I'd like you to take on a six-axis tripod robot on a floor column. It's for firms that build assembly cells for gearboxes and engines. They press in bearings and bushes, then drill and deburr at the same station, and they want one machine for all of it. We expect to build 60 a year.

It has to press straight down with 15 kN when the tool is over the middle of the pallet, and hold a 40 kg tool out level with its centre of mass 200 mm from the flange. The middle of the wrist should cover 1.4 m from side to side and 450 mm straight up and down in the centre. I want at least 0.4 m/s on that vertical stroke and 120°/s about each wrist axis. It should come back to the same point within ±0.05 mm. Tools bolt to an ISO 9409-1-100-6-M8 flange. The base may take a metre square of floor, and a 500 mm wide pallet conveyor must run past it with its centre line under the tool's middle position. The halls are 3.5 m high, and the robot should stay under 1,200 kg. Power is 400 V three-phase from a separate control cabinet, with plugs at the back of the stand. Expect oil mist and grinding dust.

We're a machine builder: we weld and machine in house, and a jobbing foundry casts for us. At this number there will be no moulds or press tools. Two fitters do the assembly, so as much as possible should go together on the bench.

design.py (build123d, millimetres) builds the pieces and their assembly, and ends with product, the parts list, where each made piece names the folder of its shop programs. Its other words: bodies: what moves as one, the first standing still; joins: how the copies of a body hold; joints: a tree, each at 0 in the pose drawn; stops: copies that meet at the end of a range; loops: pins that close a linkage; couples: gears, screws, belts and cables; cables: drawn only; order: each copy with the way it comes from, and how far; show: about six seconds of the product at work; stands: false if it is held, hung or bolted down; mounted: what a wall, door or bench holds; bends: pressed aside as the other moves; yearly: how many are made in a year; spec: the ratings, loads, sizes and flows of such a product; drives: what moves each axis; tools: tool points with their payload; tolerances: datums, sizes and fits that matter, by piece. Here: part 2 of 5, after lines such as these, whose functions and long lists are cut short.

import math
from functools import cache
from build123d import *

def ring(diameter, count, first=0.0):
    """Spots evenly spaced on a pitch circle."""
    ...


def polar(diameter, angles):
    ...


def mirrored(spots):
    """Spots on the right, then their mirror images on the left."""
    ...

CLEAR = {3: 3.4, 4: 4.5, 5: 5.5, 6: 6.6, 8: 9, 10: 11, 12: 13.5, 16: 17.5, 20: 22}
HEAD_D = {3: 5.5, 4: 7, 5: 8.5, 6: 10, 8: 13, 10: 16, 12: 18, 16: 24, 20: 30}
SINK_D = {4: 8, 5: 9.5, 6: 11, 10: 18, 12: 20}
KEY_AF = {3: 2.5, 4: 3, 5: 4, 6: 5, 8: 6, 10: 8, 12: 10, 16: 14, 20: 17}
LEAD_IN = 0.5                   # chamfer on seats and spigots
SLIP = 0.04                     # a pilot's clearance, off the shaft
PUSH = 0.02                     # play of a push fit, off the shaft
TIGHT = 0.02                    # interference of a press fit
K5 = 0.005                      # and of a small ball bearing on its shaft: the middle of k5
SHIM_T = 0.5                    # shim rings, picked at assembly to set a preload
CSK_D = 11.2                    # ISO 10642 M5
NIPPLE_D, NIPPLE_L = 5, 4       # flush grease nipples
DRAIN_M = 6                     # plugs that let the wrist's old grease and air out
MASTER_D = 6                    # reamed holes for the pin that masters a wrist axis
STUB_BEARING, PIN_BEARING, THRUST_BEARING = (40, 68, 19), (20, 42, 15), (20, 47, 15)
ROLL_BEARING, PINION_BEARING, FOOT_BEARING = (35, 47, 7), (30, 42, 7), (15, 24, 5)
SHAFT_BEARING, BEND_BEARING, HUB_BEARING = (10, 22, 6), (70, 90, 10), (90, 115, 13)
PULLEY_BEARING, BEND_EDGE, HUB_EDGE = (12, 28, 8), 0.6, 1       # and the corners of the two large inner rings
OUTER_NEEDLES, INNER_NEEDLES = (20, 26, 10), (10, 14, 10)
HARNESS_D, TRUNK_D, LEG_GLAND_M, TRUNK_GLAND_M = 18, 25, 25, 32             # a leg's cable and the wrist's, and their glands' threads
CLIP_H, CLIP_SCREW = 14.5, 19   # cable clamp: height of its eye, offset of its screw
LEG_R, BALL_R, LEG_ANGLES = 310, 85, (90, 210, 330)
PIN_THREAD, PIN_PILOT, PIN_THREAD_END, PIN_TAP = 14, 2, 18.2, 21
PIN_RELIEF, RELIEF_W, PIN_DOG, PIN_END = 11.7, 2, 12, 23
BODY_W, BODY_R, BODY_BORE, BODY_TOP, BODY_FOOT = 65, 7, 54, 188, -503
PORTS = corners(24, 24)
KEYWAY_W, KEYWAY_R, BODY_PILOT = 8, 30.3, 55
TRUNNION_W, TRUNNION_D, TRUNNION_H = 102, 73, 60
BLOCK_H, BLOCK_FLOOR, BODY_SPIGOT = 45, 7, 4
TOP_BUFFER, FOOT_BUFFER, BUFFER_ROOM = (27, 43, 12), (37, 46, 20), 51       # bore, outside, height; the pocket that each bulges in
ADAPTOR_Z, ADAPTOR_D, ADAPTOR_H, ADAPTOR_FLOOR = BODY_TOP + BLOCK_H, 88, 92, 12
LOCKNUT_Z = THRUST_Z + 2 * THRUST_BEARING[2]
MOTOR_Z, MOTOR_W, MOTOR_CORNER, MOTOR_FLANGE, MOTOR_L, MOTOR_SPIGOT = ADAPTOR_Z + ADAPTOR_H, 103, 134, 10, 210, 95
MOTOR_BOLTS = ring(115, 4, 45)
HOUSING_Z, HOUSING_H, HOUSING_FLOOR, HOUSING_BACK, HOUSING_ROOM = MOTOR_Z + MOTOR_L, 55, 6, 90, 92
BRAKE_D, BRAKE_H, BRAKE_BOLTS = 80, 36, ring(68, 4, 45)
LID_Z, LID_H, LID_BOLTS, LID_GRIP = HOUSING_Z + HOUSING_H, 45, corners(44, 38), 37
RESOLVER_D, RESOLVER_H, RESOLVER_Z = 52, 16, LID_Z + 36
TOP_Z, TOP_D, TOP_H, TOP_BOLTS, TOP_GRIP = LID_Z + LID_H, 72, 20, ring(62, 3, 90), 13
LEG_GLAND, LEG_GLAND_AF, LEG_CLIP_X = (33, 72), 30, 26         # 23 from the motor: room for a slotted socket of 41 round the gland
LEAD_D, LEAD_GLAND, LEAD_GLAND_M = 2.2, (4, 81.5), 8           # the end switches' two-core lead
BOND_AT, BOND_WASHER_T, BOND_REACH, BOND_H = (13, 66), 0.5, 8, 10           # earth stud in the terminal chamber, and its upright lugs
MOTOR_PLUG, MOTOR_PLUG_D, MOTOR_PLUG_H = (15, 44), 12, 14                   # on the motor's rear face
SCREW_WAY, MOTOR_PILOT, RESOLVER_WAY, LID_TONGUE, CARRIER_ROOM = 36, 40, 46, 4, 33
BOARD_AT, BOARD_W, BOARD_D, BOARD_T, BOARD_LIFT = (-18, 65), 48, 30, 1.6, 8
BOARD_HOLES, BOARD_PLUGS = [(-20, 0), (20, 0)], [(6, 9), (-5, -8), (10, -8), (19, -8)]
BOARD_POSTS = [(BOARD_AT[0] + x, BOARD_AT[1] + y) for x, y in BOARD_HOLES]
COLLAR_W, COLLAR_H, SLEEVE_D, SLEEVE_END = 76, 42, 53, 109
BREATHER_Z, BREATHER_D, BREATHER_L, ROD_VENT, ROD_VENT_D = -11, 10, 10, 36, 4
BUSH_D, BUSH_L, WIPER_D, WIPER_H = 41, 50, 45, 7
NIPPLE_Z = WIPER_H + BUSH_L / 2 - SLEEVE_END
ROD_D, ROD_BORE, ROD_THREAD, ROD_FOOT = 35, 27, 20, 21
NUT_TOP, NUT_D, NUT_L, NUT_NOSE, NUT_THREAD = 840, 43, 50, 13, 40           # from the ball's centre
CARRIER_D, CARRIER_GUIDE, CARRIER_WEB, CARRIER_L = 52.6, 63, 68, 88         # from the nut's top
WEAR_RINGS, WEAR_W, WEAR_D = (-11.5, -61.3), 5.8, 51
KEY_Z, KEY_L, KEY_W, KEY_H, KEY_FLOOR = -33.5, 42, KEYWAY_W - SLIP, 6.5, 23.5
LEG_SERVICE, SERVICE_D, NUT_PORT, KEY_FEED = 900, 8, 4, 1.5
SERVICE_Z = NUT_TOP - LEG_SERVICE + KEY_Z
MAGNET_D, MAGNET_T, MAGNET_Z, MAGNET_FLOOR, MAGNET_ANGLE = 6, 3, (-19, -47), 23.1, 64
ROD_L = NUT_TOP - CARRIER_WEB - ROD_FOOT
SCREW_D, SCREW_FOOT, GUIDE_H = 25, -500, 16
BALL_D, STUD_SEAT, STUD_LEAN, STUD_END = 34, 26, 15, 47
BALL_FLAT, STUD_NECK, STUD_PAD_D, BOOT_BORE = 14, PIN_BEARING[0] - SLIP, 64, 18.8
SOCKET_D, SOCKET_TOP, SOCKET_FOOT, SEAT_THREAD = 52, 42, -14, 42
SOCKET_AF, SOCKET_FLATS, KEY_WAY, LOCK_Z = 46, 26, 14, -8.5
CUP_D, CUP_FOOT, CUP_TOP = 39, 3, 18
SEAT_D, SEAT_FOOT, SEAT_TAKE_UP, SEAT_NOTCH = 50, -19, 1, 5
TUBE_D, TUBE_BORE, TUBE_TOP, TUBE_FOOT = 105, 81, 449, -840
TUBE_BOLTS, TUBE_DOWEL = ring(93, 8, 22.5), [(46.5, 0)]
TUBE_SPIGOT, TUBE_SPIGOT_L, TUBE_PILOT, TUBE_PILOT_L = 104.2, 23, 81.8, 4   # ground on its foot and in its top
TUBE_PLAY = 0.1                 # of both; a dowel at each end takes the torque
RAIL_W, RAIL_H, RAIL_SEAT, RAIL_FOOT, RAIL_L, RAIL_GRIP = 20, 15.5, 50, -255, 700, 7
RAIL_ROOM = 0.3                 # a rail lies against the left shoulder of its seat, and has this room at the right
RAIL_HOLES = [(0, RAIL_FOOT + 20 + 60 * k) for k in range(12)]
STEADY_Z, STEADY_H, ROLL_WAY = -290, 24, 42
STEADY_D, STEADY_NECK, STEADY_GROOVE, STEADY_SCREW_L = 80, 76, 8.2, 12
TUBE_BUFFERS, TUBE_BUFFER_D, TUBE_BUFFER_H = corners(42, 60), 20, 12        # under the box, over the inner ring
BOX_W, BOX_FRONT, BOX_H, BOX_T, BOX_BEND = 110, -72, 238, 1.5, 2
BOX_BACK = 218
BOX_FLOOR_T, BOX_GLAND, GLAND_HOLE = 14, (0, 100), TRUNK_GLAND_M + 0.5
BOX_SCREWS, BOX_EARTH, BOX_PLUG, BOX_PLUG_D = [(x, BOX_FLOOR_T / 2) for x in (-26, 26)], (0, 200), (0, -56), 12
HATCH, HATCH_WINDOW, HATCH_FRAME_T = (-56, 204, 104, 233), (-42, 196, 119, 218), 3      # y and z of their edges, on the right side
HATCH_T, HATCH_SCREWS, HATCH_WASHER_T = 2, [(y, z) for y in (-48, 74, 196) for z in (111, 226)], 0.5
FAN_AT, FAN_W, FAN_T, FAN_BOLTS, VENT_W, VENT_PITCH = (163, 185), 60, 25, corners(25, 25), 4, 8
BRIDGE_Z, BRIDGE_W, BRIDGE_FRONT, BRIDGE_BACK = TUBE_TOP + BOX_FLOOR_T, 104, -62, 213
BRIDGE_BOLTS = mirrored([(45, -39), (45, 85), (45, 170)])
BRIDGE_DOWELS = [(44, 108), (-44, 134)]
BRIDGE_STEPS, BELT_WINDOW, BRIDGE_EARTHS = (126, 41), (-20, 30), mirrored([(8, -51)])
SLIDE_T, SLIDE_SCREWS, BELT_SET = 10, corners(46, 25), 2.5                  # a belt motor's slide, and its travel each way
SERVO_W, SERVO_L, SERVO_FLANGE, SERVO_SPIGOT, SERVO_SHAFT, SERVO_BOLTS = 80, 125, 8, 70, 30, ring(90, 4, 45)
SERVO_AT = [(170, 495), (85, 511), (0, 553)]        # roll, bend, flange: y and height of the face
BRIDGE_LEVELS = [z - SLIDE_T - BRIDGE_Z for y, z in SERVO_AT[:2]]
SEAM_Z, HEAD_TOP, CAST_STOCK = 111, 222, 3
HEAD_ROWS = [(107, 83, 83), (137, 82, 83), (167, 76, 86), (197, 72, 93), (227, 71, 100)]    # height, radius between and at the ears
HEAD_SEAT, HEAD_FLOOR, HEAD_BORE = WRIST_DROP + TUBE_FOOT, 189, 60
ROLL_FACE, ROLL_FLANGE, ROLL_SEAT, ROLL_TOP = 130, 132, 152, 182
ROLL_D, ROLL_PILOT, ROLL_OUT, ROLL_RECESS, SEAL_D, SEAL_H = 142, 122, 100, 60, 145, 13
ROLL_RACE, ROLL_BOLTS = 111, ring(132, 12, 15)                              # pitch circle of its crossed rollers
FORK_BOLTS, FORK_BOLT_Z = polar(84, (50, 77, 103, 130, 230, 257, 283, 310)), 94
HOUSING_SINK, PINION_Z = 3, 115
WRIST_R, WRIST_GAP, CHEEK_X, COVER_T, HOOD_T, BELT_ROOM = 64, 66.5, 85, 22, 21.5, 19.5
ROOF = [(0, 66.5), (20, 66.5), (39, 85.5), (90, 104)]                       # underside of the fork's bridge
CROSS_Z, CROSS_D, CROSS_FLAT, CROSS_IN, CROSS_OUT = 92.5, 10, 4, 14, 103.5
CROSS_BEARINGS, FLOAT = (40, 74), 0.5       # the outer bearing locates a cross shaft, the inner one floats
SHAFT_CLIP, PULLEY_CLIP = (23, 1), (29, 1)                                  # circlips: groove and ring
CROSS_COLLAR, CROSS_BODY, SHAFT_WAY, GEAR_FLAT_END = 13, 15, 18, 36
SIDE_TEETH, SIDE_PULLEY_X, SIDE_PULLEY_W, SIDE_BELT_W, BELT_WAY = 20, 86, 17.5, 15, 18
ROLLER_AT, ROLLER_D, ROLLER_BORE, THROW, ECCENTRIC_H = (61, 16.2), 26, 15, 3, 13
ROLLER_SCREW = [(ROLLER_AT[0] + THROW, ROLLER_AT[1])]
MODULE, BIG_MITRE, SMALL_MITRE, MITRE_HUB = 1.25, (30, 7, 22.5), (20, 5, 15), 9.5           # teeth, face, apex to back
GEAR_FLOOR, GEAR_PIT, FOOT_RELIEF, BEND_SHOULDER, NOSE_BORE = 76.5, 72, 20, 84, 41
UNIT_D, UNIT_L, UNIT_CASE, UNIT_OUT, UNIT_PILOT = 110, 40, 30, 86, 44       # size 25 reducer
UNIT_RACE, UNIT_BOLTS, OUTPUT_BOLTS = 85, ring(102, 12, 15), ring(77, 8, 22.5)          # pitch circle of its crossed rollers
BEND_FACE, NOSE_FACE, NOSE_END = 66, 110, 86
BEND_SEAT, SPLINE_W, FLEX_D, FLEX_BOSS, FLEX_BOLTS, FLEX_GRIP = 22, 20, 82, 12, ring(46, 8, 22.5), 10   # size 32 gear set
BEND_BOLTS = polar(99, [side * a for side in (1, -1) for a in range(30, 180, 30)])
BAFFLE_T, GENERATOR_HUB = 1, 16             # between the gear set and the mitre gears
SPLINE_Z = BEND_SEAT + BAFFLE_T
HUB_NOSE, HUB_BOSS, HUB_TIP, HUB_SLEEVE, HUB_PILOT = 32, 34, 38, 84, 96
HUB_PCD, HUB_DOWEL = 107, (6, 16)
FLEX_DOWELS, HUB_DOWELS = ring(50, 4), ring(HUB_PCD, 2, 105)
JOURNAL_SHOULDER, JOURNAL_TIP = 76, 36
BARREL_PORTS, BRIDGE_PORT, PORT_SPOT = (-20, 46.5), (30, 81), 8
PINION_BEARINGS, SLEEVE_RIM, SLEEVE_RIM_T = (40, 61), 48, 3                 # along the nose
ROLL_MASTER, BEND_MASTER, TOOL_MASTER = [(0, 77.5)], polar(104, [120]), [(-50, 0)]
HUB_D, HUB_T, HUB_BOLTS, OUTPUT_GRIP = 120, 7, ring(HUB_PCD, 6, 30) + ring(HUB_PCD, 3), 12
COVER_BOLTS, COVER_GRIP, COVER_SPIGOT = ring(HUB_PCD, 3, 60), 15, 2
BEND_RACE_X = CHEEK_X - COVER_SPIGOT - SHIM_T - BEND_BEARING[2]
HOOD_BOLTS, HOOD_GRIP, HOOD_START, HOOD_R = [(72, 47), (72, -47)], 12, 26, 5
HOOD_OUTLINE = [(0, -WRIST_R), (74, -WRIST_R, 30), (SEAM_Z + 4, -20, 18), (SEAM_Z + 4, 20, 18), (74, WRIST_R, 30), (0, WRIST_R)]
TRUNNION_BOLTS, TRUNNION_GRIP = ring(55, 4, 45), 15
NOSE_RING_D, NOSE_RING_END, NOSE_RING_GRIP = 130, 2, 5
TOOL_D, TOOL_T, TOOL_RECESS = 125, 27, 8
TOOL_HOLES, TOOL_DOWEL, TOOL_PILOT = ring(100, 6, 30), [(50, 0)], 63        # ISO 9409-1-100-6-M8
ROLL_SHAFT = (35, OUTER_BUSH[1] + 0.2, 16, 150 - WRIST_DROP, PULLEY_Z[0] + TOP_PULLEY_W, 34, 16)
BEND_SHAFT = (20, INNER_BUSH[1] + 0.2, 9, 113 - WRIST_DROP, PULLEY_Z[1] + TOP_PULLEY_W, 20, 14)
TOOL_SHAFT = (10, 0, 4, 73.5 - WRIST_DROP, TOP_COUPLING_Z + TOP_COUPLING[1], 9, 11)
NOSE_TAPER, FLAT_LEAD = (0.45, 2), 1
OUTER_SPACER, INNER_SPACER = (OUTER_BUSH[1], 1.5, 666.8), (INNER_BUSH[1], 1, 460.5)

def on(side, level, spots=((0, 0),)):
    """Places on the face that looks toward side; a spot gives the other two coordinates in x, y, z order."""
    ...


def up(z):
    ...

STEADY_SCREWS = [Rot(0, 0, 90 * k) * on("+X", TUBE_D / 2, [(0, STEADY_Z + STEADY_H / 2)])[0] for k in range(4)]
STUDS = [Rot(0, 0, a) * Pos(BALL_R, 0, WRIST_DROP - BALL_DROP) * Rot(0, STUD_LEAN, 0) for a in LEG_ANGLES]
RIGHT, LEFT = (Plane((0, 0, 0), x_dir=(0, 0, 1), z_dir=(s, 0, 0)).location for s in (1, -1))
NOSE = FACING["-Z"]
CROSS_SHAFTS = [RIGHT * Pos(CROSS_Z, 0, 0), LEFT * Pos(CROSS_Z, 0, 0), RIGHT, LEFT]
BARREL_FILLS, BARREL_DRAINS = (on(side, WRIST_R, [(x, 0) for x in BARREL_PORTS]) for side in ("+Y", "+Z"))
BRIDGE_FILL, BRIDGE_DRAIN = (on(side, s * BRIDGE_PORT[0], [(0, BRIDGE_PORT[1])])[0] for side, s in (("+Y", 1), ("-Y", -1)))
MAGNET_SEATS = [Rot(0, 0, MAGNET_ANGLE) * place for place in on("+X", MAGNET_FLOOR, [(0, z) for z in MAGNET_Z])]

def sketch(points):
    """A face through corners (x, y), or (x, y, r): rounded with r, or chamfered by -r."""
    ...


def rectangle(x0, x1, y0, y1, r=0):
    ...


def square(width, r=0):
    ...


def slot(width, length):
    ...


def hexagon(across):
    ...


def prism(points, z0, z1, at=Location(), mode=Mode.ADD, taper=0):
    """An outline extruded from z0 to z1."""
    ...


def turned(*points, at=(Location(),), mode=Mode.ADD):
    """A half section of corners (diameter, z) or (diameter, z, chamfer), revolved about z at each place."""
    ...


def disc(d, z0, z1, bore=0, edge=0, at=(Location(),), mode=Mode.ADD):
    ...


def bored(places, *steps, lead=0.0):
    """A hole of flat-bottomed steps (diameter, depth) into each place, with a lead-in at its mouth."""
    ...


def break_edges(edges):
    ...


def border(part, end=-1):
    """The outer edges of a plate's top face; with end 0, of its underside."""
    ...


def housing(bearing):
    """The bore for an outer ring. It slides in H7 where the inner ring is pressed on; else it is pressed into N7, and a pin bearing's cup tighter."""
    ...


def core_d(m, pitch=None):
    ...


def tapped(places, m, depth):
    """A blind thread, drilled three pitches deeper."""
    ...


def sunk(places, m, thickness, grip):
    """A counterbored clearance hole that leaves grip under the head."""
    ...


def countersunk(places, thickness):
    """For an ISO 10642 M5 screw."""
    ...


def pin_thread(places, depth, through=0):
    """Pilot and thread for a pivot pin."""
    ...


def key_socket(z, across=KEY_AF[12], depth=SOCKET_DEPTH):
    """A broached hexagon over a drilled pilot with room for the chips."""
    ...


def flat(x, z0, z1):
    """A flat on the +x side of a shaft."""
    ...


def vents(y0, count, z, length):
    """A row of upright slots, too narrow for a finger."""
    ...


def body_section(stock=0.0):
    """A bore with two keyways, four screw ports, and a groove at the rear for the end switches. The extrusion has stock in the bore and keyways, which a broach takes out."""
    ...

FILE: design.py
def make_leg_body():
    section = body_section()
    with BuildPart() as p:
        extrude(up(BODY_FOOT) * section, BODY_TOP - BODY_FOOT)
        bored([*on("+Z", BODY_TOP, PORTS), *on("-Z", BODY_FOOT, PORTS)], (6, 26))
        bored([*on("+Z", BODY_TOP), *on("-Z", BODY_FOOT)], (BODY_PILOT, BODY_SPIGOT + 0.5), lead=LEAD_IN)
        bored(on("+X", BODY_W / 2, [(0, SERVICE_Z)]), (SERVICE_D, 8))
        bored([*on("+X", BODY_W / 2), *on("-X", -BODY_W / 2)], (PIN_DOG, 8))
    return p.part


def make_trunnion_collar():
    with BuildPart() as p:
        prism(rectangle(-TRUNNION_W / 2, TRUNNION_W / 2, -TRUNNION_D / 2, TRUNNION_D / 2, 8), -TRUNNION_H / 2, TRUNNION_H / 2)
        prism(square(BODY_W + 0.3, BODY_R), -TRUNNION_H / 2, TRUNNION_H / 2, mode=Mode.SUBTRACT)
        pin_thread([*on("+X", TRUNNION_W / 2), *on("-X", -TRUNNION_W / 2)], PIN_TAP)
    return p.part


def make_bearing_block():
    with BuildPart() as p:
        prism(square(BODY_W, BODY_R), 0, BLOCK_H)
        turned((0, 0), (BODY_PILOT - PUSH, 0), (BODY_PILOT - PUSH, -BODY_SPIGOT, LEAD_IN), (0, -BODY_SPIGOT))
        bored(on("+Z", BLOCK_H), (housing(THRUST_BEARING), BLOCK_H - BLOCK_FLOOR), (SCREW_WAY, BLOCK_H - BLOCK_FLOOR + 2),
              (TOP_BUFFER[0], BLOCK_H), lead=LEAD_IN)
        bored(on("-Z", -BODY_SPIGOT), (BUFFER_ROOM, BODY_SPIGOT))
        bored(on("+Z", BLOCK_H, PORTS), (CLEAR[6], BLOCK_H))
    return p.part


def make_motor_adaptor():
    """Its spigot clamps the outer rings of the thrust bearings through a shim."""
    neck, spigot, reach = ADAPTOR_H - MOTOR_FLANGE, THRUST_BEARING[1] - 0.07, LOCKNUT_Z + SHIM_T - ADAPTOR_Z
    with BuildPart() as p:
        turned((41, reach), (spigot, reach, LEAD_IN), (spigot, 0), (ADAPTOR_D, 0, 1), (ADAPTOR_D, neck), (MOTOR_CORNER, neck), (MOTOR_CORNER, ADAPTOR_H),
               (MOTOR_SPIGOT, ADAPTOR_H, LEAD_IN), (MOTOR_SPIGOT, ADAPTOR_H - 3.5), (80, ADAPTOR_H - 3.5), (80, ADAPTOR_FLOOR), (41, ADAPTOR_FLOOR))
        prism(square(MOTOR_W), reach, ADAPTOR_H, mode=Mode.INTERSECT)
        bored(on("+Z", ADAPTOR_FLOOR, PORTS), (CLEAR[6], ADAPTOR_FLOOR))
        bored(on("+Z", ADAPTOR_H, MOTOR_BOLTS), (8, MOTOR_FLANGE))
        tapped(on("+Y", MOTOR_W / 2, [(LEG_CLIP_X - CLIP_SCREW, neck + 3.5)]), 4, 7)
    return p.part


def make_brake_housing():
    """Its floor carries the leg's earth stud, on a bare pad."""
    half = MOTOR_W / 2
    with BuildPart() as p:
        prism(rectangle(-half, half, -half, HOUSING_BACK, 4), 0, HOUSING_H)
        bored(on("+Z", HOUSING_H), (HOUSING_ROOM, HOUSING_H - HOUSING_FLOOR))
        prism(rectangle(-46, 46, 47, HOUSING_BACK - 4, 6.5), HOUSING_FLOOR, HOUSING_H, mode=Mode.SUBTRACT)
        prism(rectangle(-22, 22, 30, 60), HOUSING_FLOOR, HOUSING_H, mode=Mode.SUBTRACT)
        bored(on("+Z", HOUSING_FLOOR), (MOTOR_PILOT, HOUSING_FLOOR))
        bored(on("+Z", HOUSING_FLOOR, BRAKE_BOLTS), (CLEAR[5], HOUSING_FLOOR))
        bored(on("+Z", HOUSING_FLOOR, [MOTOR_PLUG]), (MOTOR_PLUG_D + 1, HOUSING_FLOOR))
        bored(on("+Z", HOUSING_FLOOR, [LEG_GLAND]), (LEG_GLAND_M, HOUSING_FLOOR))
        bored(on("+Z", HOUSING_FLOOR, [LEAD_GLAND]), (LEAD_GLAND_M, HOUSING_FLOOR))
        bored(on("+Z", HOUSING_FLOOR, [BOND_AT]), (4, HOUSING_FLOOR))
        bored(on("+Z", HOUSING_FLOOR, BOARD_POSTS), (3, HOUSING_FLOOR))
        tapped(on("+Z", HOUSING_H, LID_BOLTS), 4, 10)
    return p.part


def make_housing_lid():
    """Carries the resolver; its tongue closes the terminal chamber. Bare joint faces and serrated washers earth it and the cap."""
    half, seat = MOTOR_W / 2, RESOLVER_Z - LID_Z
    with BuildPart() as p:
        prism(square(MOTOR_W, 4), 0, LID_H)
        prism(rectangle(-half, half, -half, HOUSING_BACK, 4), 0, LID_TONGUE)
        turned((0, 0), (HOUSING_ROOM - SLIP, 0), (HOUSING_ROOM - SLIP, -2, LEAD_IN), (0, -2))
        bored(on("-Z", -2), (HOUSING_ROOM - 6, 30))
        bored(on("+Z", LID_H), (RESOLVER_D, LID_H - seat), (RESOLVER_WAY, LID_H), lead=LEAD_IN)
        sunk(on("+Z", LID_H, LID_BOLTS), 4, LID_H, LID_GRIP)
        tapped(on("+Z", LID_H, TOP_BOLTS), 4, 9)
    return p.part


def make_resolver_cap():
    clamp = RESOLVER_Z + RESOLVER_H + SHIM_T - TOP_Z
    with BuildPart() as p:
        turned((0, TOP_H), (TOP_D, TOP_H, 0.8), (TOP_D, 0), (RESOLVER_D, 0, LEAD_IN), (RESOLVER_D, clamp), (RESOLVER_WAY, clamp),
               (RESOLVER_WAY, TOP_H - 3), (0, TOP_H - 3))
        sunk(on("+Z", TOP_H, TOP_BOLTS), 4, TOP_H, TOP_GRIP)
    return p.part


def make_terminal_board():
    with BuildPart() as p:
        prism(rectangle(-BOARD_W / 2, BOARD_W / 2, -BOARD_D / 2, BOARD_D / 2, 2), 0, BOARD_T)
        bored(on("+Z", BOARD_T, BOARD_HOLES), (3.2, BOARD_T))
    return p.part


def make_end_collar():
    with BuildPart() as p:
        prism(square(COLLAR_W, 3), -COLLAR_H, 0)
        turned((0, BODY_SPIGOT), (BODY_PILOT - PUSH, BODY_SPIGOT, LEAD_IN), (BODY_PILOT - PUSH, 0), (SLEEVE_D, 0), (SLEEVE_D, -SLEEVE_END, 1), (0, -SLEEVE_END))
        bored(on("+Z", BODY_SPIGOT), (BUFFER_ROOM, BODY_SPIGOT + CARRIER_ROOM), (FOOT_BUFFER[0], SLEEVE_END))
        bored(on("-Z", -SLEEVE_END), (WIPER_D, WIPER_H), (BUSH_D, WIPER_H + BUSH_L), lead=LEAD_IN)
        bored(on("+Z", 0, PORTS), (CLEAR[6], COLLAR_H))
        bored(on("+Y", SLEEVE_D / 2, [(0, NIPPLE_Z)]), (NIPPLE_D, SLEEVE_D / 2))                 # greases the bush
        bored(on("+Y", COLLAR_W / 2, [(0, BREATHER_Z)]), (BREATHER_D, BREATHER_L + 1), (core_d(BREATHER_D, 1), COLLAR_W / 2))
    return p.part


def make_rod_bush():
    with BuildPart() as p:
        disc(BUSH_D + 0.05, 0, BUSH_L, bore=ROD_D + 0.1, edge=LEAD_IN)
        disc(ROD_D + 2, BUSH_L / 2 - 1.5, BUSH_L / 2 + 1.5, mode=Mode.SUBTRACT)                 # holds grease
        bored(on("+Y", BUSH_D, [(0, BUSH_L / 2)]), (2.5, BUSH_D))
    return p.part


def buffer_ring(bore, d, height):
    """Polyurethane of 95 Shore A. In an end zone a leg arrives with 4.6 J and its rated thrust at most: the ring gives a third to a half, with under 12 kN"""
    with BuildPart() as p:
        disc(d, 0, height, bore=bore)
    return p.part


def make_top_buffer():
    return buffer_ring(*TOP_BUFFER)


def make_foot_buffer():
    return buffer_ring(*FOOT_BUFFER)


def make_rod():
    """Its cross hole vents the bore."""
    with BuildPart() as p:
        turned((ROD_BORE, 0, LEAD_IN), (ROD_D, 0, 1), (ROD_D, ROD_L, 1), (ROD_BORE, ROD_L, LEAD_IN))
        bored(on("+Y", ROD_D / 2, [(0, ROD_L - ROD_VENT)]), (ROD_VENT_D, ROD_D / 2))
    return p.part


def make_nut_carrier():
    """z = 0 at the top of the ball nut, which screws in from above; the rod screws in from below.
    Its port leads grease into a groove round the nut, and so to the nut's own hole and to both keys."""
    with BuildPart() as p:
        turned((0, -4), (CARRIER_D, -4, LEAD_IN), (CARRIER_D, -CARRIER_GUIDE, LEAD_IN), (45, -CARRIER_GUIDE), (45, -CARRIER_L, LEAD_IN), (0, -CARRIER_L))
        bored(on("+Z", -4), (NUT_D + 0.2, NUT_L - 4), (NUT_THREAD, CARRIER_WEB - 7), (SCREW_D + 3, CARRIER_L), lead=LEAD_IN)
        bored(on("-Z", -CARRIER_L), (ROD_D, CARRIER_L - CARRIER_WEB), lead=LEAD_IN)
        disc(NUT_THREAD + 0.4, 3 - CARRIER_WEB, 6 - CARRIER_WEB, mode=Mode.SUBTRACT)            # thread reliefs
        disc(ROD_D + 0.4, -CARRIER_WEB - 3, -CARRIER_WEB, mode=Mode.SUBTRACT)
        for z in WEAR_RINGS:
            disc(CARRIER_D, z, z + WEAR_W, bore=WEAR_D, mode=Mode.SUBTRACT)
        for at in (*on("+Y", KEY_FLOOR, [(0, KEY_Z)]), *on("-Y", -KEY_FLOOR, [(0, KEY_Z)])):
            prism(slot(KEY_W, KEY_L), 0, KEY_H, at=at, mode=Mode.SUBTRACT)
            bored([at], (KEY_FEED, KEY_H))
        disc(NUT_D + 1.6, KEY_Z - 2.5, KEY_Z + 2.5, mode=Mode.SUBTRACT)
        bored(on("+X", CARRIER_D / 2, [(0, KEY_Z)]), (NUT_PORT, KEY_H))
        disc(MAGNET_D + 0.1, 0, KEY_H, at=MAGNET_SEATS, mode=Mode.SUBTRACT)
    return p.part


def make_guide_key():
    """Runs greased in a hard-anodised keyway, with 1.3 MPa on its flank at the rated thrust. Its play is 0.002 of the leg's length."""
    with BuildPart() as p:
        prism(slot(KEY_W, KEY_L - SLIP), 0, KEY_H)
        bored(on("+Z", KEY_H), (KEY_FEED, KEY_H))
    return p.part


def make_tip_guide():
    """Steadies the screw's free end in the rod; its grooves let air and grease pass."""
    with BuildPart() as p:
        disc(ROD_BORE - 0.4, 0, GUIDE_H, bore=12, edge=LEAD_IN)
        bored(on("+Z", GUIDE_H, ring(ROD_BORE, 4)), (5, GUIDE_H))
    return p.part


def make_ball_socket():
    """z = 0 at the ball's centre. A key reaches the stud through it, and its flats turn it on to the rod."""
    with BuildPart() as p:
        turned((KEY_WAY, SOCKET_FOOT), (SOCKET_D, SOCKET_FOOT, LEAD_IN), (SOCKET_D, SOCKET_TOP, 1.5), (KEY_WAY, SOCKET_TOP))
        bored(on("+Z", SOCKET_TOP), (ROD_D, SOCKET_TOP - ROD_FOOT), lead=LEAD_IN)
        bored(on("-Z", SOCKET_FOOT), (SEAT_THREAD, -SOCKET_FOOT), (CUP_D, CUP_TOP - SOCKET_FOOT), lead=LEAD_IN)
        disc(ROD_D + 0.4, ROD_FOOT, ROD_FOOT + 3, mode=Mode.SUBTRACT)                           # thread reliefs
        disc(SEAT_THREAD + 0.4, -3, 0, mode=Mode.SUBTRACT)
        for side in (1, -1):
            prism(rectangle(-20, 20, side * SOCKET_AF / 2, side * SOCKET_D), SOCKET_FLATS, SOCKET_TOP, mode=Mode.SUBTRACT)
        bored(on("+X", SOCKET_D / 2, [(0, LOCK_Z)]), (4, 10))
        bored(on("-X", -SOCKET_D / 2, [(0, CUP_FOOT)]), (NIPPLE_D, 10))
    return p.part


def make_ball_cup():
    """Takes the leg's push"""
    with BuildPart() as p:
        turned((KEY_WAY, CUP_FOOT), (CUP_D + 0.05, CUP_FOOT, 1.5), (CUP_D + 0.05, CUP_TOP, LEAD_IN), (KEY_WAY, CUP_TOP))
        Sphere(BALL_D / 2, mode=Mode.SUBTRACT)
    return p.part


def make_seat_ring():
    """Takes the leg's pull. Its rim stays clear of the socket: a hook spanner draws it up until it clamps the ball in the cup with 3 kN, which
    leaves no play, and a set screw locks it. Wear is taken up in the same way, in place."""
    rim = SOCKET_FOOT - SEAT_TAKE_UP
    with BuildPart() as p:
        turned((26, -0.5), (SEAT_THREAD, -0.5, 1), (SEAT_THREAD, rim), (SEAT_D, rim), (SEAT_D, SEAT_FOOT, LEAD_IN), (34, SEAT_FOOT), (27, -11.5), (27, -5))
        Sphere(BALL_D / 2, mode=Mode.SUBTRACT)
        disc(SEAT_THREAD, rim, rim + 2.5, bore=SEAT_THREAD - 2.3, mode=Mode.SUBTRACT)
        bored(on("-Z", SEAT_FOOT, ring(SEAT_D, 6, 30)), (SEAT_NOTCH, rim - SEAT_FOOT))
    return p.part


def make_ball_stud():
    neck = STUD_SEAT + PIN_PILOT
    with BuildPart() as p:
        Sphere(BALL_D / 2)
        disc(BALL_D, BALL_FLAT, BALL_D, mode=Mode.SUBTRACT)
        turned((0, 0), (STUD_NECK, 0), (STUD_NECK, -neck, 0.3), (PIN_THREAD, -neck), (PIN_THREAD, -STUD_END, 1), (0, -STUD_END))
        disc(PIN_THREAD, -neck - RELIEF_W, -neck, bore=PIN_RELIEF, mode=Mode.SUBTRACT)
        key_socket(BALL_FLAT)
    return p.part


# ================================================================ centre tube and top box
def make_centre_tube():
    """Cold-drawn tube. Only ground faces locate the head and the box floor."""
    spigot, shoulder = TUBE_SPIGOT - TUBE_PLAY, TUBE_FOOT + TUBE_SPIGOT_L
    with BuildPart() as p:
        turned((TUBE_BORE, TUBE_FOOT), (spigot, TUBE_FOOT), (spigot, shoulder), (TUBE_D, shoulder), (TUBE_D, TUBE_TOP), (TUBE_BORE, TUBE_TOP))
        bored(on("+Z", TUBE_TOP), (TUBE_PILOT, TUBE_PILOT_L))
        bored(STEADY_SCREWS, (8, TUBE_D / 4))
        for side, s in (("+Y", 1), ("-Y", -1)):
            prism(rectangle(-RAIL_W / 2, RAIL_W / 2 + RAIL_ROOM, RAIL_FOOT - 12, TUBE_TOP + 12, 8.5), -s * RAIL_SEAT, -s * TUBE_D, at=Plane.XZ.location,
                  mode=Mode.SUBTRACT)
            bored(on(side, s * RAIL_SEAT, RAIL_HOLES), (5, 12))
        for side, z in (("+Z", TUBE_TOP), ("-Z", TUBE_FOOT)):
            tapped(on(side, z, TUBE_BOLTS), 6, 16)
            bored(on(side, z, TUBE_DOWEL), (6, 10))
    return p.part


def make_shaft_steady():
    """Halves the free length of the roll shaft. It goes in on the shaft, clear of the tube's bore; four screws in its groove centre and hold it"""
    with BuildPart() as p:
        disc(STEADY_D, 0, STEADY_H, edge=1)
        disc(STEADY_D, (STEADY_H - STEADY_GROOVE) / 2, (STEADY_H + STEADY_GROOVE) / 2, bore=STEADY_NECK, mode=Mode.SUBTRACT)
        bored(on("+Z", STEADY_H), (housing(ROLL_BEARING), ROLL_BEARING[2]), (ROLL_WAY, STEADY_H), lead=LEAD_IN)
    return p.part


def drive_shaft(d, bore, flat_x, foot, top, foot_flat, top_flat, needles=None):
    """Ground shafting with a tapered nose and a chamfered flat at each end. The next shaft runs inside it, in a needle bearing at each end."""
    length, tip = top - foot, d - 2 * NOSE_TAPER[0]
    with BuildPart() as p:
        turned((bore, 0), (tip, 0), (d - PUSH, NOSE_TAPER[1]), (d - PUSH, length - NOSE_TAPER[1]), (tip, length), (bore, length))
        if needles:
            bored([*on("+Z", length), *on("-Z", 0)], (needles[1] - TIGHT, needles[2]))
        for end, inward, run in ((0, 1, foot_flat), (length, -1, top_flat)):
            prism([(flat_x - FLAT_LEAD, end), (flat_x, end + inward * FLAT_LEAD), (flat_x, end + inward * run), (d, end + inward * run), (d, end)],
                  -d, d, at=Plane.XZ.location, mode=Mode.SUBTRACT)
    return p.part


def make_roll_shaft():
    return drive_shaft(*ROLL_SHAFT, OUTER_NEEDLES)


def make_bend_shaft():
    return drive_shaft(*BEND_SHAFT, INNER_NEEDLES)


def make_flange_shaft():
    return drive_shaft(*TOOL_SHAFT)


def spacer_tube(d, wall, length):
    with BuildPart() as p:
        disc(d, 0, length, bore=d - 2 * wall)
    return p.part


def make_outer_spacer():
    return spacer_tube(*OUTER_SPACER)


def make_inner_spacer():
    return spacer_tube(*INNER_SPACER)


def make_box_floor():
    half, inset = BOX_W / 2 - BOX_T - 0.3, BOX_T + 0.05
    with BuildPart() as p:
        prism(rectangle(-half, half, BOX_FRONT + inset, BOX_BACK - inset, 3), 0, BOX_FLOOR_T)
        turned((0, 0), (TUBE_PILOT - TUBE_PLAY, 0), (TUBE_PILOT - TUBE_PLAY, -3, LEAD_IN), (0, -3))
        bored(on("+Z", BOX_FLOOR_T), (housing(ROLL_BEARING), ROLL_BEARING[2]), (ROLL_WAY, BOX_FLOOR_T + 3), lead=LEAD_IN)
        sunk(on("+Z", BOX_FLOOR_T, TUBE_BOLTS), 6, BOX_FLOOR_T, 7)
        sunk(on("-Z", 0, BRIDGE_BOLTS), 6, BOX_FLOOR_T, 7)
        bored(on("+Z", BOX_FLOOR_T, TUBE_DOWEL + BRIDGE_DOWELS + TUBE_BUFFERS), (6, BOX_FLOOR_T))
        tapped([*on("-Y", BOX_FRONT + inset, BOX_SCREWS), *on("+Y", BOX_BACK - inset, BOX_SCREWS)], 4, 8)
    return p.part

def belt_ways():
    """The belts' tunnel, and a window across it to guide them."""
    return [rectangle(-36, 36, -40, SERVO_AT[0][0] + 37, 20), rectangle(-BRIDGE_W / 2 - 12, BRIDGE_W / 2 + 12, *BELT_WINDOW, 11)]


def make_motor_bridge():
    """A step for each wrist motor: the flange's stands on the highest, the other two on slides over the open tunnel"""
    half, top = BRIDGE_W / 2, SERVO_AT[2][1] - BRIDGE_Z
    with BuildPart() as p:
        for back, level in zip((BRIDGE_BACK, *BRIDGE_STEPS), (*BRIDGE_LEVELS, top)):
            prism(rectangle(-half, half, BRIDGE_FRONT, back), 0, level)
        for outline in belt_ways():
            prism(outline, 0, BRIDGE_LEVELS[1] + 1, mode=Mode.SUBTRACT)
        for (y, _), level in zip(SERVO_AT, BRIDGE_LEVELS):
            tapped(on("+Z", level, [(a, y + b) for a, b in SLIDE_SCREWS]), 5, 11)
        bored(on("+Z", top), (SERVO_SPIGOT, top), lead=LEAD_IN)
        tapped(on("+Z", top, SERVO_BOLTS + BRIDGE_EARTHS), 6, 12)
        tapped(on("-Z", 0, BRIDGE_BOLTS), 6, 15)
        bored(on("-Z", 0, BRIDGE_DOWELS), (6, 10))
    return p.part


def slide_slot():
    return slot(CLEAR[5], CLEAR[5] + 2 * BELT_SET)


def make_motor_slide():
    """Pushed forward, it leaves its belt 5 slack for fitting; drawn back, it tensions it"""
    with BuildPart() as p:
        prism(rectangle(-BRIDGE_W / 2, BRIDGE_W / 2, -SERVO_W / 2, SERVO_W / 2, 3), 0, SLIDE_T)
        bored(on("+Z", SLIDE_T), (SERVO_SPIGOT, SLIDE_T), lead=LEAD_IN)
        bored(on("+Z", SLIDE_T, SERVO_BOLTS), (6, SLIDE_T))
        for spot in SLIDE_SCREWS:
            prism(slide_slot(), 0, SLIDE_T, at=Pos(*spot), mode=Mode.SUBTRACT)
    return p.part


def box_outline(inset):
    """The box from the side, y and z."""
    r = BOX_BEND + BOX_T - inset
    return [(BOX_FRONT + inset, 0), (BOX_BACK - inset, 0), (BOX_BACK - inset, BOX_H - inset, r), (BOX_FRONT + inset, BOX_H - inset, r)]


def make_box_wrap():
    with BuildPart() as p:
        prism(box_outline(0), -BOX_W / 2, BOX_W / 2, at=Plane.YZ.location)
        prism(box_outline(BOX_T), -BOX_W / 2, BOX_W / 2, at=Plane.YZ.location, mode=Mode.SUBTRACT)
        hems = p.edges().filter_by(Axis.X).group_by(Axis.Z)[0].sort_by(Axis.Y)
        break_edges([*p.faces().filter_by(Axis.X).edges(), hems[0], hems[-1]])
        bored(on("+Z", BOX_H, [BOX_GLAND]), (GLAND_HOLE, BOX_T))
        bored(on("+Z", BOX_H, [BOX_PLUG]), (BOX_PLUG_D, BOX_T))
        bored(on("-Y", BOX_FRONT, [BOX_EARTH]), (CLEAR[6], BOX_T))
        bored([*on("-Y", BOX_FRONT, BOX_SCREWS), *on("+Y", BOX_BACK, BOX_SCREWS)], (CLEAR[4], BOX_T))
    return p.part


def make_box_side():
    with BuildPart() as p:
        prism(box_outline(BOX_T + 0.1), 0, BOX_T)
        break_edges(border(p, 0))
    return p.part


def make_hatch_frame():
    """The box's right side: the motors' plugs are reached through its window, and air comes in low down"""
    with BuildPart() as p:
        prism(box_outline(BOX_T + 0.1), 0, HATCH_FRAME_T)
        prism(rectangle(*HATCH_WINDOW, 3), 0, HATCH_FRAME_T, mode=Mode.SUBTRACT)
        bored(on("+Z", HATCH_FRAME_T, HATCH_SCREWS), (4, HATCH_FRAME_T))
        vents(52, 19, 84, 28)
    return p.part


def make_hatch():
    """Carries the fan, which draws air past all three motors: their 230 W at full load warm the box by about 30 K"""
    y, z = FAN_AT
    with BuildPart() as p:
        prism(rectangle(*HATCH, 5), 0, HATCH_T)
        bored(on("+Z", HATCH_T, HATCH_SCREWS + [(y + a, z + b) for a, b in FAN_BOLTS]), (CLEAR[4], HATCH_T))
        vents(-32, 6, 160, 60)
        for k, length in enumerate((30, 42, 54, 56, 54, 42, 30)):
            vents(y + (k - 3) * VENT_PITCH, 1, z, length)
    return p.part


# ================================================================ head and wrist
def ridged(low, high):
    """A band from low to high on the parting, x = 0, that narrows to both sides by a casting's draft."""
    return [(0, low + 0.1), (100, low + 2.1), (100, high - 2.1), (0, high - 0.1), (-100, high - 2.1), (-100, low + 2.1)]


@cache
def head_casting():
    """A cone that grows three ears for the ball studs."""
    def section(z, between, ear):
        swell = lambda a: between + (ear - between) * ((1 + math.cos(math.radians(3 * (a - LEG_ANGLES[0])))) / 2) ** 2.5
        return Face(Wire([Edge.make_spline([Vector(*polar(2 * swell(a), [a])[0], z) for a in range(90, 450, 10)], periodic=True, parameters=list(range(37)))]))

    with BuildPart() as p:
        loft([section(*row) for row in HEAD_ROWS])
        prism(ridged(HEAD_ROWS[0][0], HEAD_ROWS[-1][0]), -110, 110, at=Plane.XZ.location, mode=Mode.INTERSECT)
    return p.part


def make_head():
    pads = [stud * up(-STUD_SEAT) for stud in STUDS]
    with BuildPart() as p:
        add(head_casting())
        disc(240, SEAM_Z + 1, HEAD_TOP, mode=Mode.INTERSECT)
        bored(on("-Z", SEAM_Z + 1), (SEAL_D, ROLL_SEAT - SEAM_Z - 1), (ROLL_PILOT, HEAD_FLOOR - SEAM_Z - 1), (HEAD_BORE, HEAD_TOP - SEAM_Z), lead=1)
        bored(on("+Z", HEAD_TOP), (TUBE_SPIGOT, HEAD_TOP - HEAD_SEAT), lead=1)
        bored(on("+Z", HEAD_SEAT, TUBE_BOLTS), (CLEAR[6], HEAD_SEAT - HEAD_FLOOR))
        bored(on("+Z", HEAD_SEAT, TUBE_DOWEL), (6, HEAD_SEAT - HEAD_FLOOR))
        tapped(on("-Z", ROLL_SEAT, ROLL_BOLTS), 5, 12)
        bored(on("-Z", SEAM_Z + 1, ROLL_MASTER), (MASTER_D, 8))
        disc(STUD_PAD_D, 0, 20, at=pads, mode=Mode.SUBTRACT)
        pin_thread(pads, STUD_END - STUD_SEAT + 3, through=STUD_END - STUD_SEAT + 7)
    return p.part


def make_input_housing():
    """Joins the roll reducer's output to the fork and carries the bend pinion"""
    foot, seat = SEAM_Z - HOUSING_SINK, PINION_Z + 2 * PINION_BEARING[2]
    with BuildPart() as p:
        turned((0, foot), (ROLL_OUT - SLIP, foot, LEAD_IN), (ROLL_OUT - SLIP, ROLL_FACE, 1), (ROLL_RECESS - SLIP, ROLL_FACE),
               (ROLL_RECESS - SLIP, ROLL_FACE + 3, LEAD_IN), (0, ROLL_FACE + 3))
        bored(on("-Z", foot), (64, PINION_Z - 1 - foot), lead=LEAD_IN)
        bored(on("-Z", PINION_Z - 1), (housing(PINION_BEARING), seat - PINION_Z + 1), (39, ROLL_FACE), lead=LEAD_IN)
        bored(on("+Z", ROLL_FACE, FORK_BOLTS), (CLEAR[6], ROLL_FACE - foot))
    return p.part


@cache
def wrist_fork_casting():
    """Parted at y = 0, with stock on top and on both cheeks."""
    top, wide = SEAM_Z + CAST_STOCK, CHEEK_X + CAST_STOCK + 1.5

    def gap(y, z):
        half = WRIST_GAP + abs(y) / 40
        return Plane.XZ.offset(-y) * sketch([(-half, -80), (half, -80), (half, z + abs(y) / 40, 3), (-half, z + abs(y) / 40, 3)])

    with BuildPart() as p:
        prism([(-WRIST_R, top + 3), (-WRIST_R, -WRIST_R, WRIST_R), (WRIST_R, -WRIST_R, WRIST_R), (WRIST_R, top + 3)], -wide, wide, at=Plane.YZ.location)
        turned((0, top + 3), (168, top + 3), (174, SEAM_Z), (222, 68), (222, -70), (0, -70), mode=Mode.INTERSECT)
        turned((0, top + 3), (166, top + 3), (166, 100), (120, 66), (0, 66))
        prism([(wide, 0), (wide - 2, 90), (2 - wide, 90), (-wide, 0), (2 - wide, -90), (wide - 2, -90)], -70, top + 3, mode=Mode.INTERSECT)
        prism([(-90, top), (0, top + 2), (90, top), (90, top + 5), (-90, top + 5)], -wide, wide, at=Plane.YZ.location, mode=Mode.SUBTRACT)
        loft([gap(y, z) for y, z in mirrored(ROOF[::-1])[:len(ROOF)] + mirrored(ROOF[::-1])[len(ROOF) + 1:]], ruled=True, mode=Mode.SUBTRACT)
    return p.part


def make_wrist_fork():
    floor = SEAM_Z - HOUSING_SINK
    cheeks = [side * up(CHEEK_X) for side in (RIGHT, LEFT)]
    with BuildPart() as p:
        add(wrist_fork_casting())
        prism(rectangle(-CHEEK_X, CHEEK_X, -100, 100), -80, SEAM_Z, mode=Mode.INTERSECT)
        bored(on("+Z", SEAM_Z), (ROLL_OUT, HOUSING_SINK), lead=LEAD_IN)
        prism(rectangle(-28, 35, -22, 22, 8.5), GEAR_FLOOR, floor, mode=Mode.SUBTRACT)          # room for the mitre gears
        prism(rectangle(14, 25, -14, 14, 4.5), GEAR_PIT, GEAR_FLOOR, mode=Mode.SUBTRACT)
        bored(on("+Z", GEAR_FLOOR), (housing(FOOT_BEARING), 4), (FOOT_RELIEF, 5.5))
        bored(on("-Z", 60, FORK_BOLTS), (SINK_D[6], FORK_BOLT_Z - 60), (CLEAR[6], floor - 60))
        cross_bore([shaft * up(CHEEK_X) for shaft in CROSS_SHAFTS[:2]], 25)
        bored(cheeks[:1], (HUB_D + 1, HUB_T), lead=LEAD_IN)
        bored([cheeks[0] * up(-HUB_T)], (HUB_PILOT, 16), lead=LEAD_IN)
        bored([cheeks[0] * at for at in on("+Z", -HUB_T, HUB_BOLTS)], (5, 16))
        bored([cheeks[0] * at for at in on("+Z", -HUB_T, HUB_DOWELS)], (HUB_DOWEL[0], 16))
        bored(cheeks[1:], (housing(BEND_BEARING), CHEEK_X - BEND_RACE_X + 0.8), (BEND_SHOULDER, 22), lead=LEAD_IN)      # 0.8 to spare for the shim
        tapped([cheeks[1] * at for at in on("+Z", 0, COVER_BOLTS)], 5, 9)
        tapped([cheek * at for cheek in cheeks for at in on("+Z", 0, HOOD_BOLTS)], 4, 10)
        tapped([cheek * at for cheek in cheeks for at in on("+Z", 0, ROLLER_SCREW)], 5, 9)
        bored([*on("+Z", SEAM_Z, ROLL_MASTER), *[cheeks[1] * at for at in on("+Z", 0, BEND_MASTER)]], (MASTER_D, 22))
        disc(PORT_SPOT, 0, 12, at=[BRIDGE_FILL, BRIDGE_DRAIN], mode=Mode.SUBTRACT)
        bored([BRIDGE_FILL], (NIPPLE_D, 10))
        bored([BRIDGE_DRAIN], (DRAIN_M, 10))
    return p.part


def clip_groove(places, clip, depth):
    """For a circlip over a bearing whose face lies at that depth."""
    disc(clip[0], -depth, clip[1] + 0.1 - depth, at=places, mode=Mode.SUBTRACT)


def cross_bore(places, end):
    """From a cheek's face inward: the seats of a cross shaft's two bearings, and its way on to end."""
    inner, outer = (CHEEK_X - x for x in CROSS_BEARINGS)
    bored(places, (housing(PULLEY_BEARING), outer), (housing(SHAFT_BEARING), inner + FLOAT), (SHAFT_WAY, CHEEK_X - end), lead=LEAD_IN)
    clip_groove(places, PULLEY_CLIP, outer - PULLEY_BEARING[2])


def make_cross_shaft():
    """z along the bend axis, from the middle of the wrist. The belt puts 350 N on the outer bearing for the bend and 265 N for the flange:
    with C 5.1 kN, 20000 h and 36000 h at top speed"""
    a, b, seat, large = CROSS_BEARINGS[0] + SHAFT_BEARING[2], CROSS_BEARINGS[1], CROSS_D + K5, PULLEY_BEARING[0] + K5
    with BuildPart() as p:
        turned((0, CROSS_IN), (CROSS_D, CROSS_IN, LEAD_IN), (CROSS_D, a - 8), (seat, a - 6), (seat, a), (CROSS_COLLAR, a, 0.3), (CROSS_COLLAR, a + 2),
               (CROSS_BODY, a + 3), (CROSS_BODY, b, 0.3), (large, b), (large, SIDE_PULLEY_X, LEAD_IN), (CROSS_D, SIDE_PULLEY_X),
               (CROSS_D, CROSS_OUT, LEAD_IN), (0, CROSS_OUT))
        flat(CROSS_FLAT, CROSS_IN, GEAR_FLAT_END)
        flat(CROSS_FLAT, SIDE_PULLEY_X, CROSS_OUT)
    return p.part


def make_pinion_shaft():
    """Carries the last mitre gear on two bearings of its own, and gives the flange reducer only its torque"""
    a, b, seat, unit = PINION_BEARINGS[0] + SHAFT_BEARING[2], PINION_BEARINGS[1], CROSS_D + K5, NOSE_FACE - UNIT_L
    with BuildPart() as p:
        turned((0, 15), (CROSS_D, 15, LEAD_IN), (CROSS_D, a - 8), (seat, a - 6), (seat, a), (CROSS_COLLAR, a, 0.3), (CROSS_COLLAR, b, 0.3),
               (seat, b), (seat, b + 6), (CROSS_D - PUSH, b + 8), (CROSS_D - PUSH, unit + 20, LEAD_IN), (0, unit + 20))
        flat(CROSS_FLAT, 15, GEAR_FLAT_END)
        flat(CROSS_FLAT, unit, unit + 20)
    return p.part


def make_pinion_sleeve():
    """Holds those bearings in the nose"""
    d, tip, end = NOSE_BORE + 0.03, PINION_BEARINGS[0] - 2, NOSE_FACE - UNIT_L
    with BuildPart() as p:
        turned((0, tip), (d, tip, LEAD_IN), (d, end - SLEEVE_RIM_T), (SLEEVE_RIM, end - SLEEVE_RIM_T), (SLEEVE_RIM, end, 0.3), (0, end))
        bored(on("+Z", end), (housing(SHAFT_BEARING), end - PINION_BEARINGS[0]), (SHAFT_WAY, end - tip), lead=LEAD_IN)
        clip_groove(on("+Z", end), SHAFT_CLIP, end - PINION_BEARINGS[1] - SHAFT_BEARING[2])
    return p.part


def gear_spacer(size):
    """Between a mitre gear's hub and its bearing: it takes the mesh's thrust, and is faced to set the backlash"""
    with BuildPart() as p:
        disc(CROSS_COLLAR + 0.5, size[2] + MITRE_HUB, CROSS_BEARINGS[0], bore=CROSS_D + 0.1)
    return p.part


def make_gear_spacer():
    return gear_spacer(BIG_MITRE)


def make_small_gear_spacer():
    return gear_spacer(SMALL_MITRE)


@cache
def bend_casting():
    """A barrel with a necked nose, with stock on its three faces."""
    end, tip = WRIST_R + CAST_STOCK + 1, NOSE_END + CAST_STOCK + 1
    with BuildPart() as p:
        disc(2 * WRIST_R, -end, end, at=[RIGHT])
        turned((0, 20), (90, 24), (2 * WRIST_R - 1, 66), (2 * WRIST_R - 1, tip), (0, tip), at=[NOSE])
        prism([(x, y) for y, x in ridged(-end, end)], -100, 100, mode=Mode.INTERSECT)
        prism(ridged(-tip, 100), -100, 100, at=Plane.YZ.location, mode=Mode.INTERSECT)
    return p.part


@cache
def bend_core():
    """The room for the mitre gears, with a print at each of the three openings"""
    with BuildPart() as p:
        turned((0, -100), (36, -100), (36, -46), (96, -44, 12), (96, 4, 12), (50, 6), (50, BEND_SEAT + 3), (102, BEND_SEAT + 5, 3), (102, 100), (0, 100), at=[RIGHT])
        turned((0, 0), (36, 0), (36, 73), (102, 75, 3), (102, 120), (0, 120), at=[NOSE])
    return p.part


def make_bend_body():
    nose_seat, nose = NOSE_FACE - UNIT_L, NOSE_END - 0.2
    with BuildPart() as p:
        add(bend_casting())
        add(bend_core(), mode=Mode.SUBTRACT)
        prism(rectangle(-WRIST_R, WRIST_R, -80, 80), 0.2 - NOSE_END, 80, mode=Mode.INTERSECT)
        bored([RIGHT * up(WRIST_R)], (housing(HUB_BEARING), HUB_BEARING[2]), (UNIT_D, WRIST_R - BEND_SEAT), lead=LEAD_IN)
        tapped([RIGHT * at for at in on("+Z", BEND_SEAT, BEND_BOLTS)], 5, 11.5)
        bored([LEFT * at for at in on("+Z", WRIST_R, BEND_MASTER)], (MASTER_D, 8))
        bored([LEFT * up(WRIST_R)], (UNIT_PILOT, 24), lead=LEAD_IN)
        tapped([LEFT * at for at in on("+Z", WRIST_R, TRUNNION_BOLTS)], 5, 11.5)
        bored([NOSE * up(nose)], (UNIT_D, nose - nose_seat), (SLEEVE_RIM + 1, nose - nose_seat + SLEEVE_RIM_T), (NOSE_BORE, 73), lead=LEAD_IN)
        tapped([NOSE * at for at in on("+Z", nose_seat, UNIT_BOLTS)], 4, 11)
        for places, m in ((BARREL_FILLS, NIPPLE_D), (BARREL_DRAINS, DRAIN_M)):
            bored(places, (m, 8), (core_d(m), 18))
    return p.part


def make_gear_baffle():
    """Clamped under the circular spline. It keeps the grease on the wave generator and the mitre gears' wear out; a narrow gap seals it on the
    generator's hub"""
    with BuildPart() as p:
        disc(UNIT_D - 0.4, BEND_SEAT, SPLINE_Z, bore=GENERATOR_HUB + 1)
        bored(on("+Z", SPLINE_Z, BEND_BOLTS), (CLEAR[5], BAFFLE_T))
    return p.part


def make_bend_hub():
    """Ties the bend's flexspline to the right cheek. Its sleeve is the bend body's right journal, and its nose holds the input shaft's bearings.
    Four dowels to the flexspline and two to the cheek carry the gear set's 433 Nm alone, with 155 MPa of shear. Their holes go right through,
    so that each mate is reamed with the hub, to the press fit; the mate's are then eased to H7"""
    d, neck, rim = BEND_BEARING[1], CHEEK_X - HUB_T, CHEEK_X - COVER_SPIGOT - 0.2
    journal, start = HUB_BEARING[0] - PUSH, WRIST_R - HUB_BEARING[2]
    with BuildPart() as p:
        turned((0, HUB_TIP), (HUB_NOSE - SLIP, HUB_TIP, LEAD_IN), (HUB_NOSE - SLIP, BEND_FACE), (HUB_SLEEVE, BEND_FACE), (HUB_SLEEVE, start),
               (journal, start, LEAD_IN), (journal, WRIST_R), (HUB_PILOT - SLIP, WRIST_R, 0.3), (HUB_PILOT - SLIP, neck), (HUB_D, neck, LEAD_IN),
               (HUB_D, CHEEK_X), (d, CHEEK_X), (d, rim), (HUB_BOSS, rim), (HUB_BOSS, CHEEK_X), (0, CHEEK_X))
        cross_bore(on("+Z", CHEEK_X), HUB_TIP)
        sunk(on("+Z", CHEEK_X, FLEX_BOLTS), 6, CHEEK_X - BEND_FACE, FLEX_GRIP)
        bored(on("+Z", CHEEK_X, FLEX_DOWELS), (HUB_DOWEL[0] - TIGHT, CHEEK_X - BEND_FACE))
        countersunk(on("+Z", CHEEK_X, HUB_BOLTS), HUB_T)
        bored(on("+Z", CHEEK_X, HUB_DOWELS), (HUB_DOWEL[0] - TIGHT, HUB_T))
        bored(on("+Z", CHEEK_X, COVER_BOLTS), (5, HUB_T))
    return p.part


def make_bend_trunnion():
    """The bend body's left journal; the flange drive's idler shaft runs inside it. The left cover pushes this bearing's outer ring through a shim,
    picked to leave 0.02 of preload, and so sets the bend body against the hub's shoulder"""
    d = BEND_BEARING[0] + 2 * K5
    with BuildPart() as p:
        turned((0, JOURNAL_TIP), (UNIT_PILOT - SLIP, JOURNAL_TIP, LEAD_IN), (UNIT_PILOT - SLIP, WRIST_R), (JOURNAL_SHOULDER, WRIST_R, LEAD_IN),
               (JOURNAL_SHOULDER, BEND_RACE_X, 0.3), (d, BEND_RACE_X), (d, CHEEK_X, LEAD_IN), (0, CHEEK_X))
        cross_bore(on("+Z", CHEEK_X), JOURNAL_TIP)
        sunk(on("+Z", CHEEK_X, TRUNNION_BOLTS), 5, CHEEK_X - WRIST_R, TRUNNION_GRIP)
    return p.part


def roller_room():
    disc(ROLLER_D + 2 * THROW + 2, -COVER_SPIGOT, BELT_ROOM, at=on("+Z", 0, ROLLER_SCREW), mode=Mode.SUBTRACT)


def make_side_cover():
    d = BEND_BEARING[1] - 0.2
    with BuildPart() as p:
        turned((0, COVER_T), (2 * WRIST_R, COVER_T, 2), (2 * WRIST_R, 0), (d, 0), (d, -COVER_SPIGOT, LEAD_IN), (BEND_SHOULDER, -COVER_SPIGOT),
               (BEND_SHOULDER, BELT_ROOM), (0, BELT_ROOM))
        prism(rectangle(0, 70, -BELT_WAY, BELT_WAY), -COVER_SPIGOT, BELT_ROOM, mode=Mode.SUBTRACT)          # the belt's way
        roller_room()
        sunk(on("+Z", COVER_T, COVER_BOLTS), 5, COVER_T, COVER_GRIP)
    return p.part


def make_belt_hood():
    """Continues the cheek's shoulder over the belt and wraps the top of the side cover."""
    with BuildPart() as p:
        prism(HOOD_OUTLINE, 0, HOOD_T)
        fillet(p.edges().group_by(Axis.Z)[-1].sort_by(Axis.X)[1:], HOOD_R)
        prism(rectangle(-1, HOOD_START, -70, 70), 0, HOOD_T, mode=Mode.SUBTRACT)
        disc(2 * WRIST_R + 0.6, 0, HOOD_T, mode=Mode.SUBTRACT)
        prism(rectangle(30, CROSS_Z + BELT_WAY, -BELT_WAY, BELT_WAY, BELT_WAY), 0, BELT_ROOM, mode=Mode.SUBTRACT)
        roller_room()
        sunk(on("+Z", HOOD_T, HOOD_BOLTS), 4, HOOD_T, HOOD_GRIP)
    return p.part


def make_nose_ring():
    """z = 0 at the flange reducer's output face. It is clamped on the reducer's case, and closes the nose."""
    case = UNIT_CASE - UNIT_L
    with BuildPart() as p:
        turned((UNIT_OUT + 0.6, NOSE_RING_END, 0.3), (NOSE_RING_D, NOSE_RING_END, 1.5), (NOSE_RING_D, NOSE_END - NOSE_FACE, 0.5),
               (UNIT_D, NOSE_END - NOSE_FACE, LEAD_IN), (UNIT_D, case), (UNIT_OUT + 0.6, case))
        sunk(on("+Z", NOSE_RING_END, UNIT_BOLTS), 4, NOSE_RING_END - case, NOSE_RING_GRIP)
        bored(on("+Z", NOSE_RING_END, TOOL_MASTER), (MASTER_D, 7))
    return p.part


def make_tool_flange():
    """ISO 9409-1-100-6-M8: outside 125 h8, pilot 63 H7, dowel hole 8 H7, six M8 on a 100 circle."""
    with BuildPart() as p:
        turned((0, -3), (UNIT_PILOT - SLIP, -3, LEAD_IN), (UNIT_PILOT - SLIP, 0), (UNIT_OUT, 0), (UNIT_OUT, 3), (TOOL_D, 3, LEAD_IN),
               (TOOL_D, TOOL_T, 1.5), (0, TOOL_T))
        bored(on("+Z", TOOL_T), (TOOL_PILOT, TOOL_RECESS), lead=LEAD_IN)
        sunk(on("+Z", TOOL_T, OUTPUT_BOLTS), 5, TOOL_T, OUTPUT_GRIP)
        tapped(on("+Z", TOOL_T, TOOL_HOLES), 8, 14)
        bored(on("+Z", TOOL_T, TOOL_DOWEL), (8, 10))
        bored(on("+Z", TOOL_T, TOOL_MASTER), (MASTER_D, TOOL_T))
    return p.part


# ================================================================ bought parts
def make_cap_screw(m, length):
    with BuildPart() as p:
        turned((0, -length), (m, -length, min(0.12 * m, 0.6)), (m, 0), (HEAD_D[m], 0), (HEAD_D[m], m, m / 12), (0, m))
        prism(hexagon(KEY_AF[m]), 0.45 * m, m, mode=Mode.SUBTRACT)
    return p.part


def make_button_screw(m, length):
    d = {4: 7.6, 6: 10.5}[m]
    with BuildPart() as p:
        turned((0, -length), (m, -length, 0.1 * m), (m, 0), (d, 0), (d, 0.1 * m), (0.8 * d, 0.35 * m), (0.5 * d, 0.55 * m), (0, 0.55 * m))
        prism(hexagon(KEY_AF[m - 1]), 0.2 * m, m, mode=Mode.SUBTRACT)
    return p.part


def make_countersunk_screw(length):
    with BuildPart() as p:
        turned((0, -length), (5, -length, 0.5), (5, (5 - CSK_D) / 2), (CSK_D, 0), (0, 0))
        prism(hexagon(3), -2.2, 0, mode=Mode.SUBTRACT)
    return p.part


def make_set_screw(m, length):
    with BuildPart() as p:
        turned((0, -length), (m, -length, min(0.12 * m, 0.6)), (m, 0), (0, 0))
        prism(hexagon(m / 2), -0.39 * length, 0, mode=Mode.SUBTRACT)
    return p.part


def make_nut(m, across, height, collar=0):
    with BuildPart() as p:
        prism(hexagon(across), 0, height)
        disc(across * 1.16, 0, height, edge=min(across * 0.06, height / 4), mode=Mode.INTERSECT)
        if collar:
            turned((0, height), (across - 1, height), (across - 1, height + collar, 1), (0, height + collar))
        disc(m, 0, height + collar, mode=Mode.SUBTRACT)
    return p.part


def make_washer(bore, d, thickness):
    with BuildPart() as p:
        disc(d, 0, thickness, bore=bore)
    return p.part


def make_shim(bore, d):
    return make_washer(bore + 0.1, d - 0.15, SHIM_T)


def make_dowel(d, length):
    with BuildPart() as p:
        disc(d, 0, length, edge=d / 10)
    return p.part


def make_diamond_pin(d, length, proud):
    """Its shank is p6. It is relieved where it stands proud, so that it bears only along x, across the line to its round partner"""
    with BuildPart() as p:
        turned((0, 0), (d, 0, d / 10), (d, proud), (d + TIGHT, proud), (d + TIGHT, length, d / 10), (0, length))
        for s in (1, -1):
            prism(mirrored([(0.1 * d, s * 0.35 * d), (0.6 * d, s * 0.1 * d), (0.6 * d, s * d)]), 0, proud, mode=Mode.SUBTRACT)
    return p.part


def make_locknut(m, d, face, height):
    with BuildPart() as p:
        turned((m, 0), (face, 0), (d, height / 3), (d, height), (m, height))
        for k in range(4):
            prism(rectangle(d / 2 - 2, d, -2.5, 2.5), 0, height, at=Rot(0, 0, 90 * k), mode=Mode.SUBTRACT)
    return p.part


def make_circlip(bore, d, thickness):
    with BuildPart() as p:
        disc(d, 0, thickness, bore=bore)
        prism(rectangle(0, d, -2.5, 2.5), 0, thickness, mode=Mode.SUBTRACT)
    return p.part


def split(bore, d):
    return bore + 0.32 * (d - bore)


def make_bearing_inner(bore, d, width, edge=0.2):
    with BuildPart() as p:
        turned((bore, 0, edge), (split(bore, d), 0, 0.2), (split(bore, d), width, 0.2), (bore, width, edge))
    return p.part
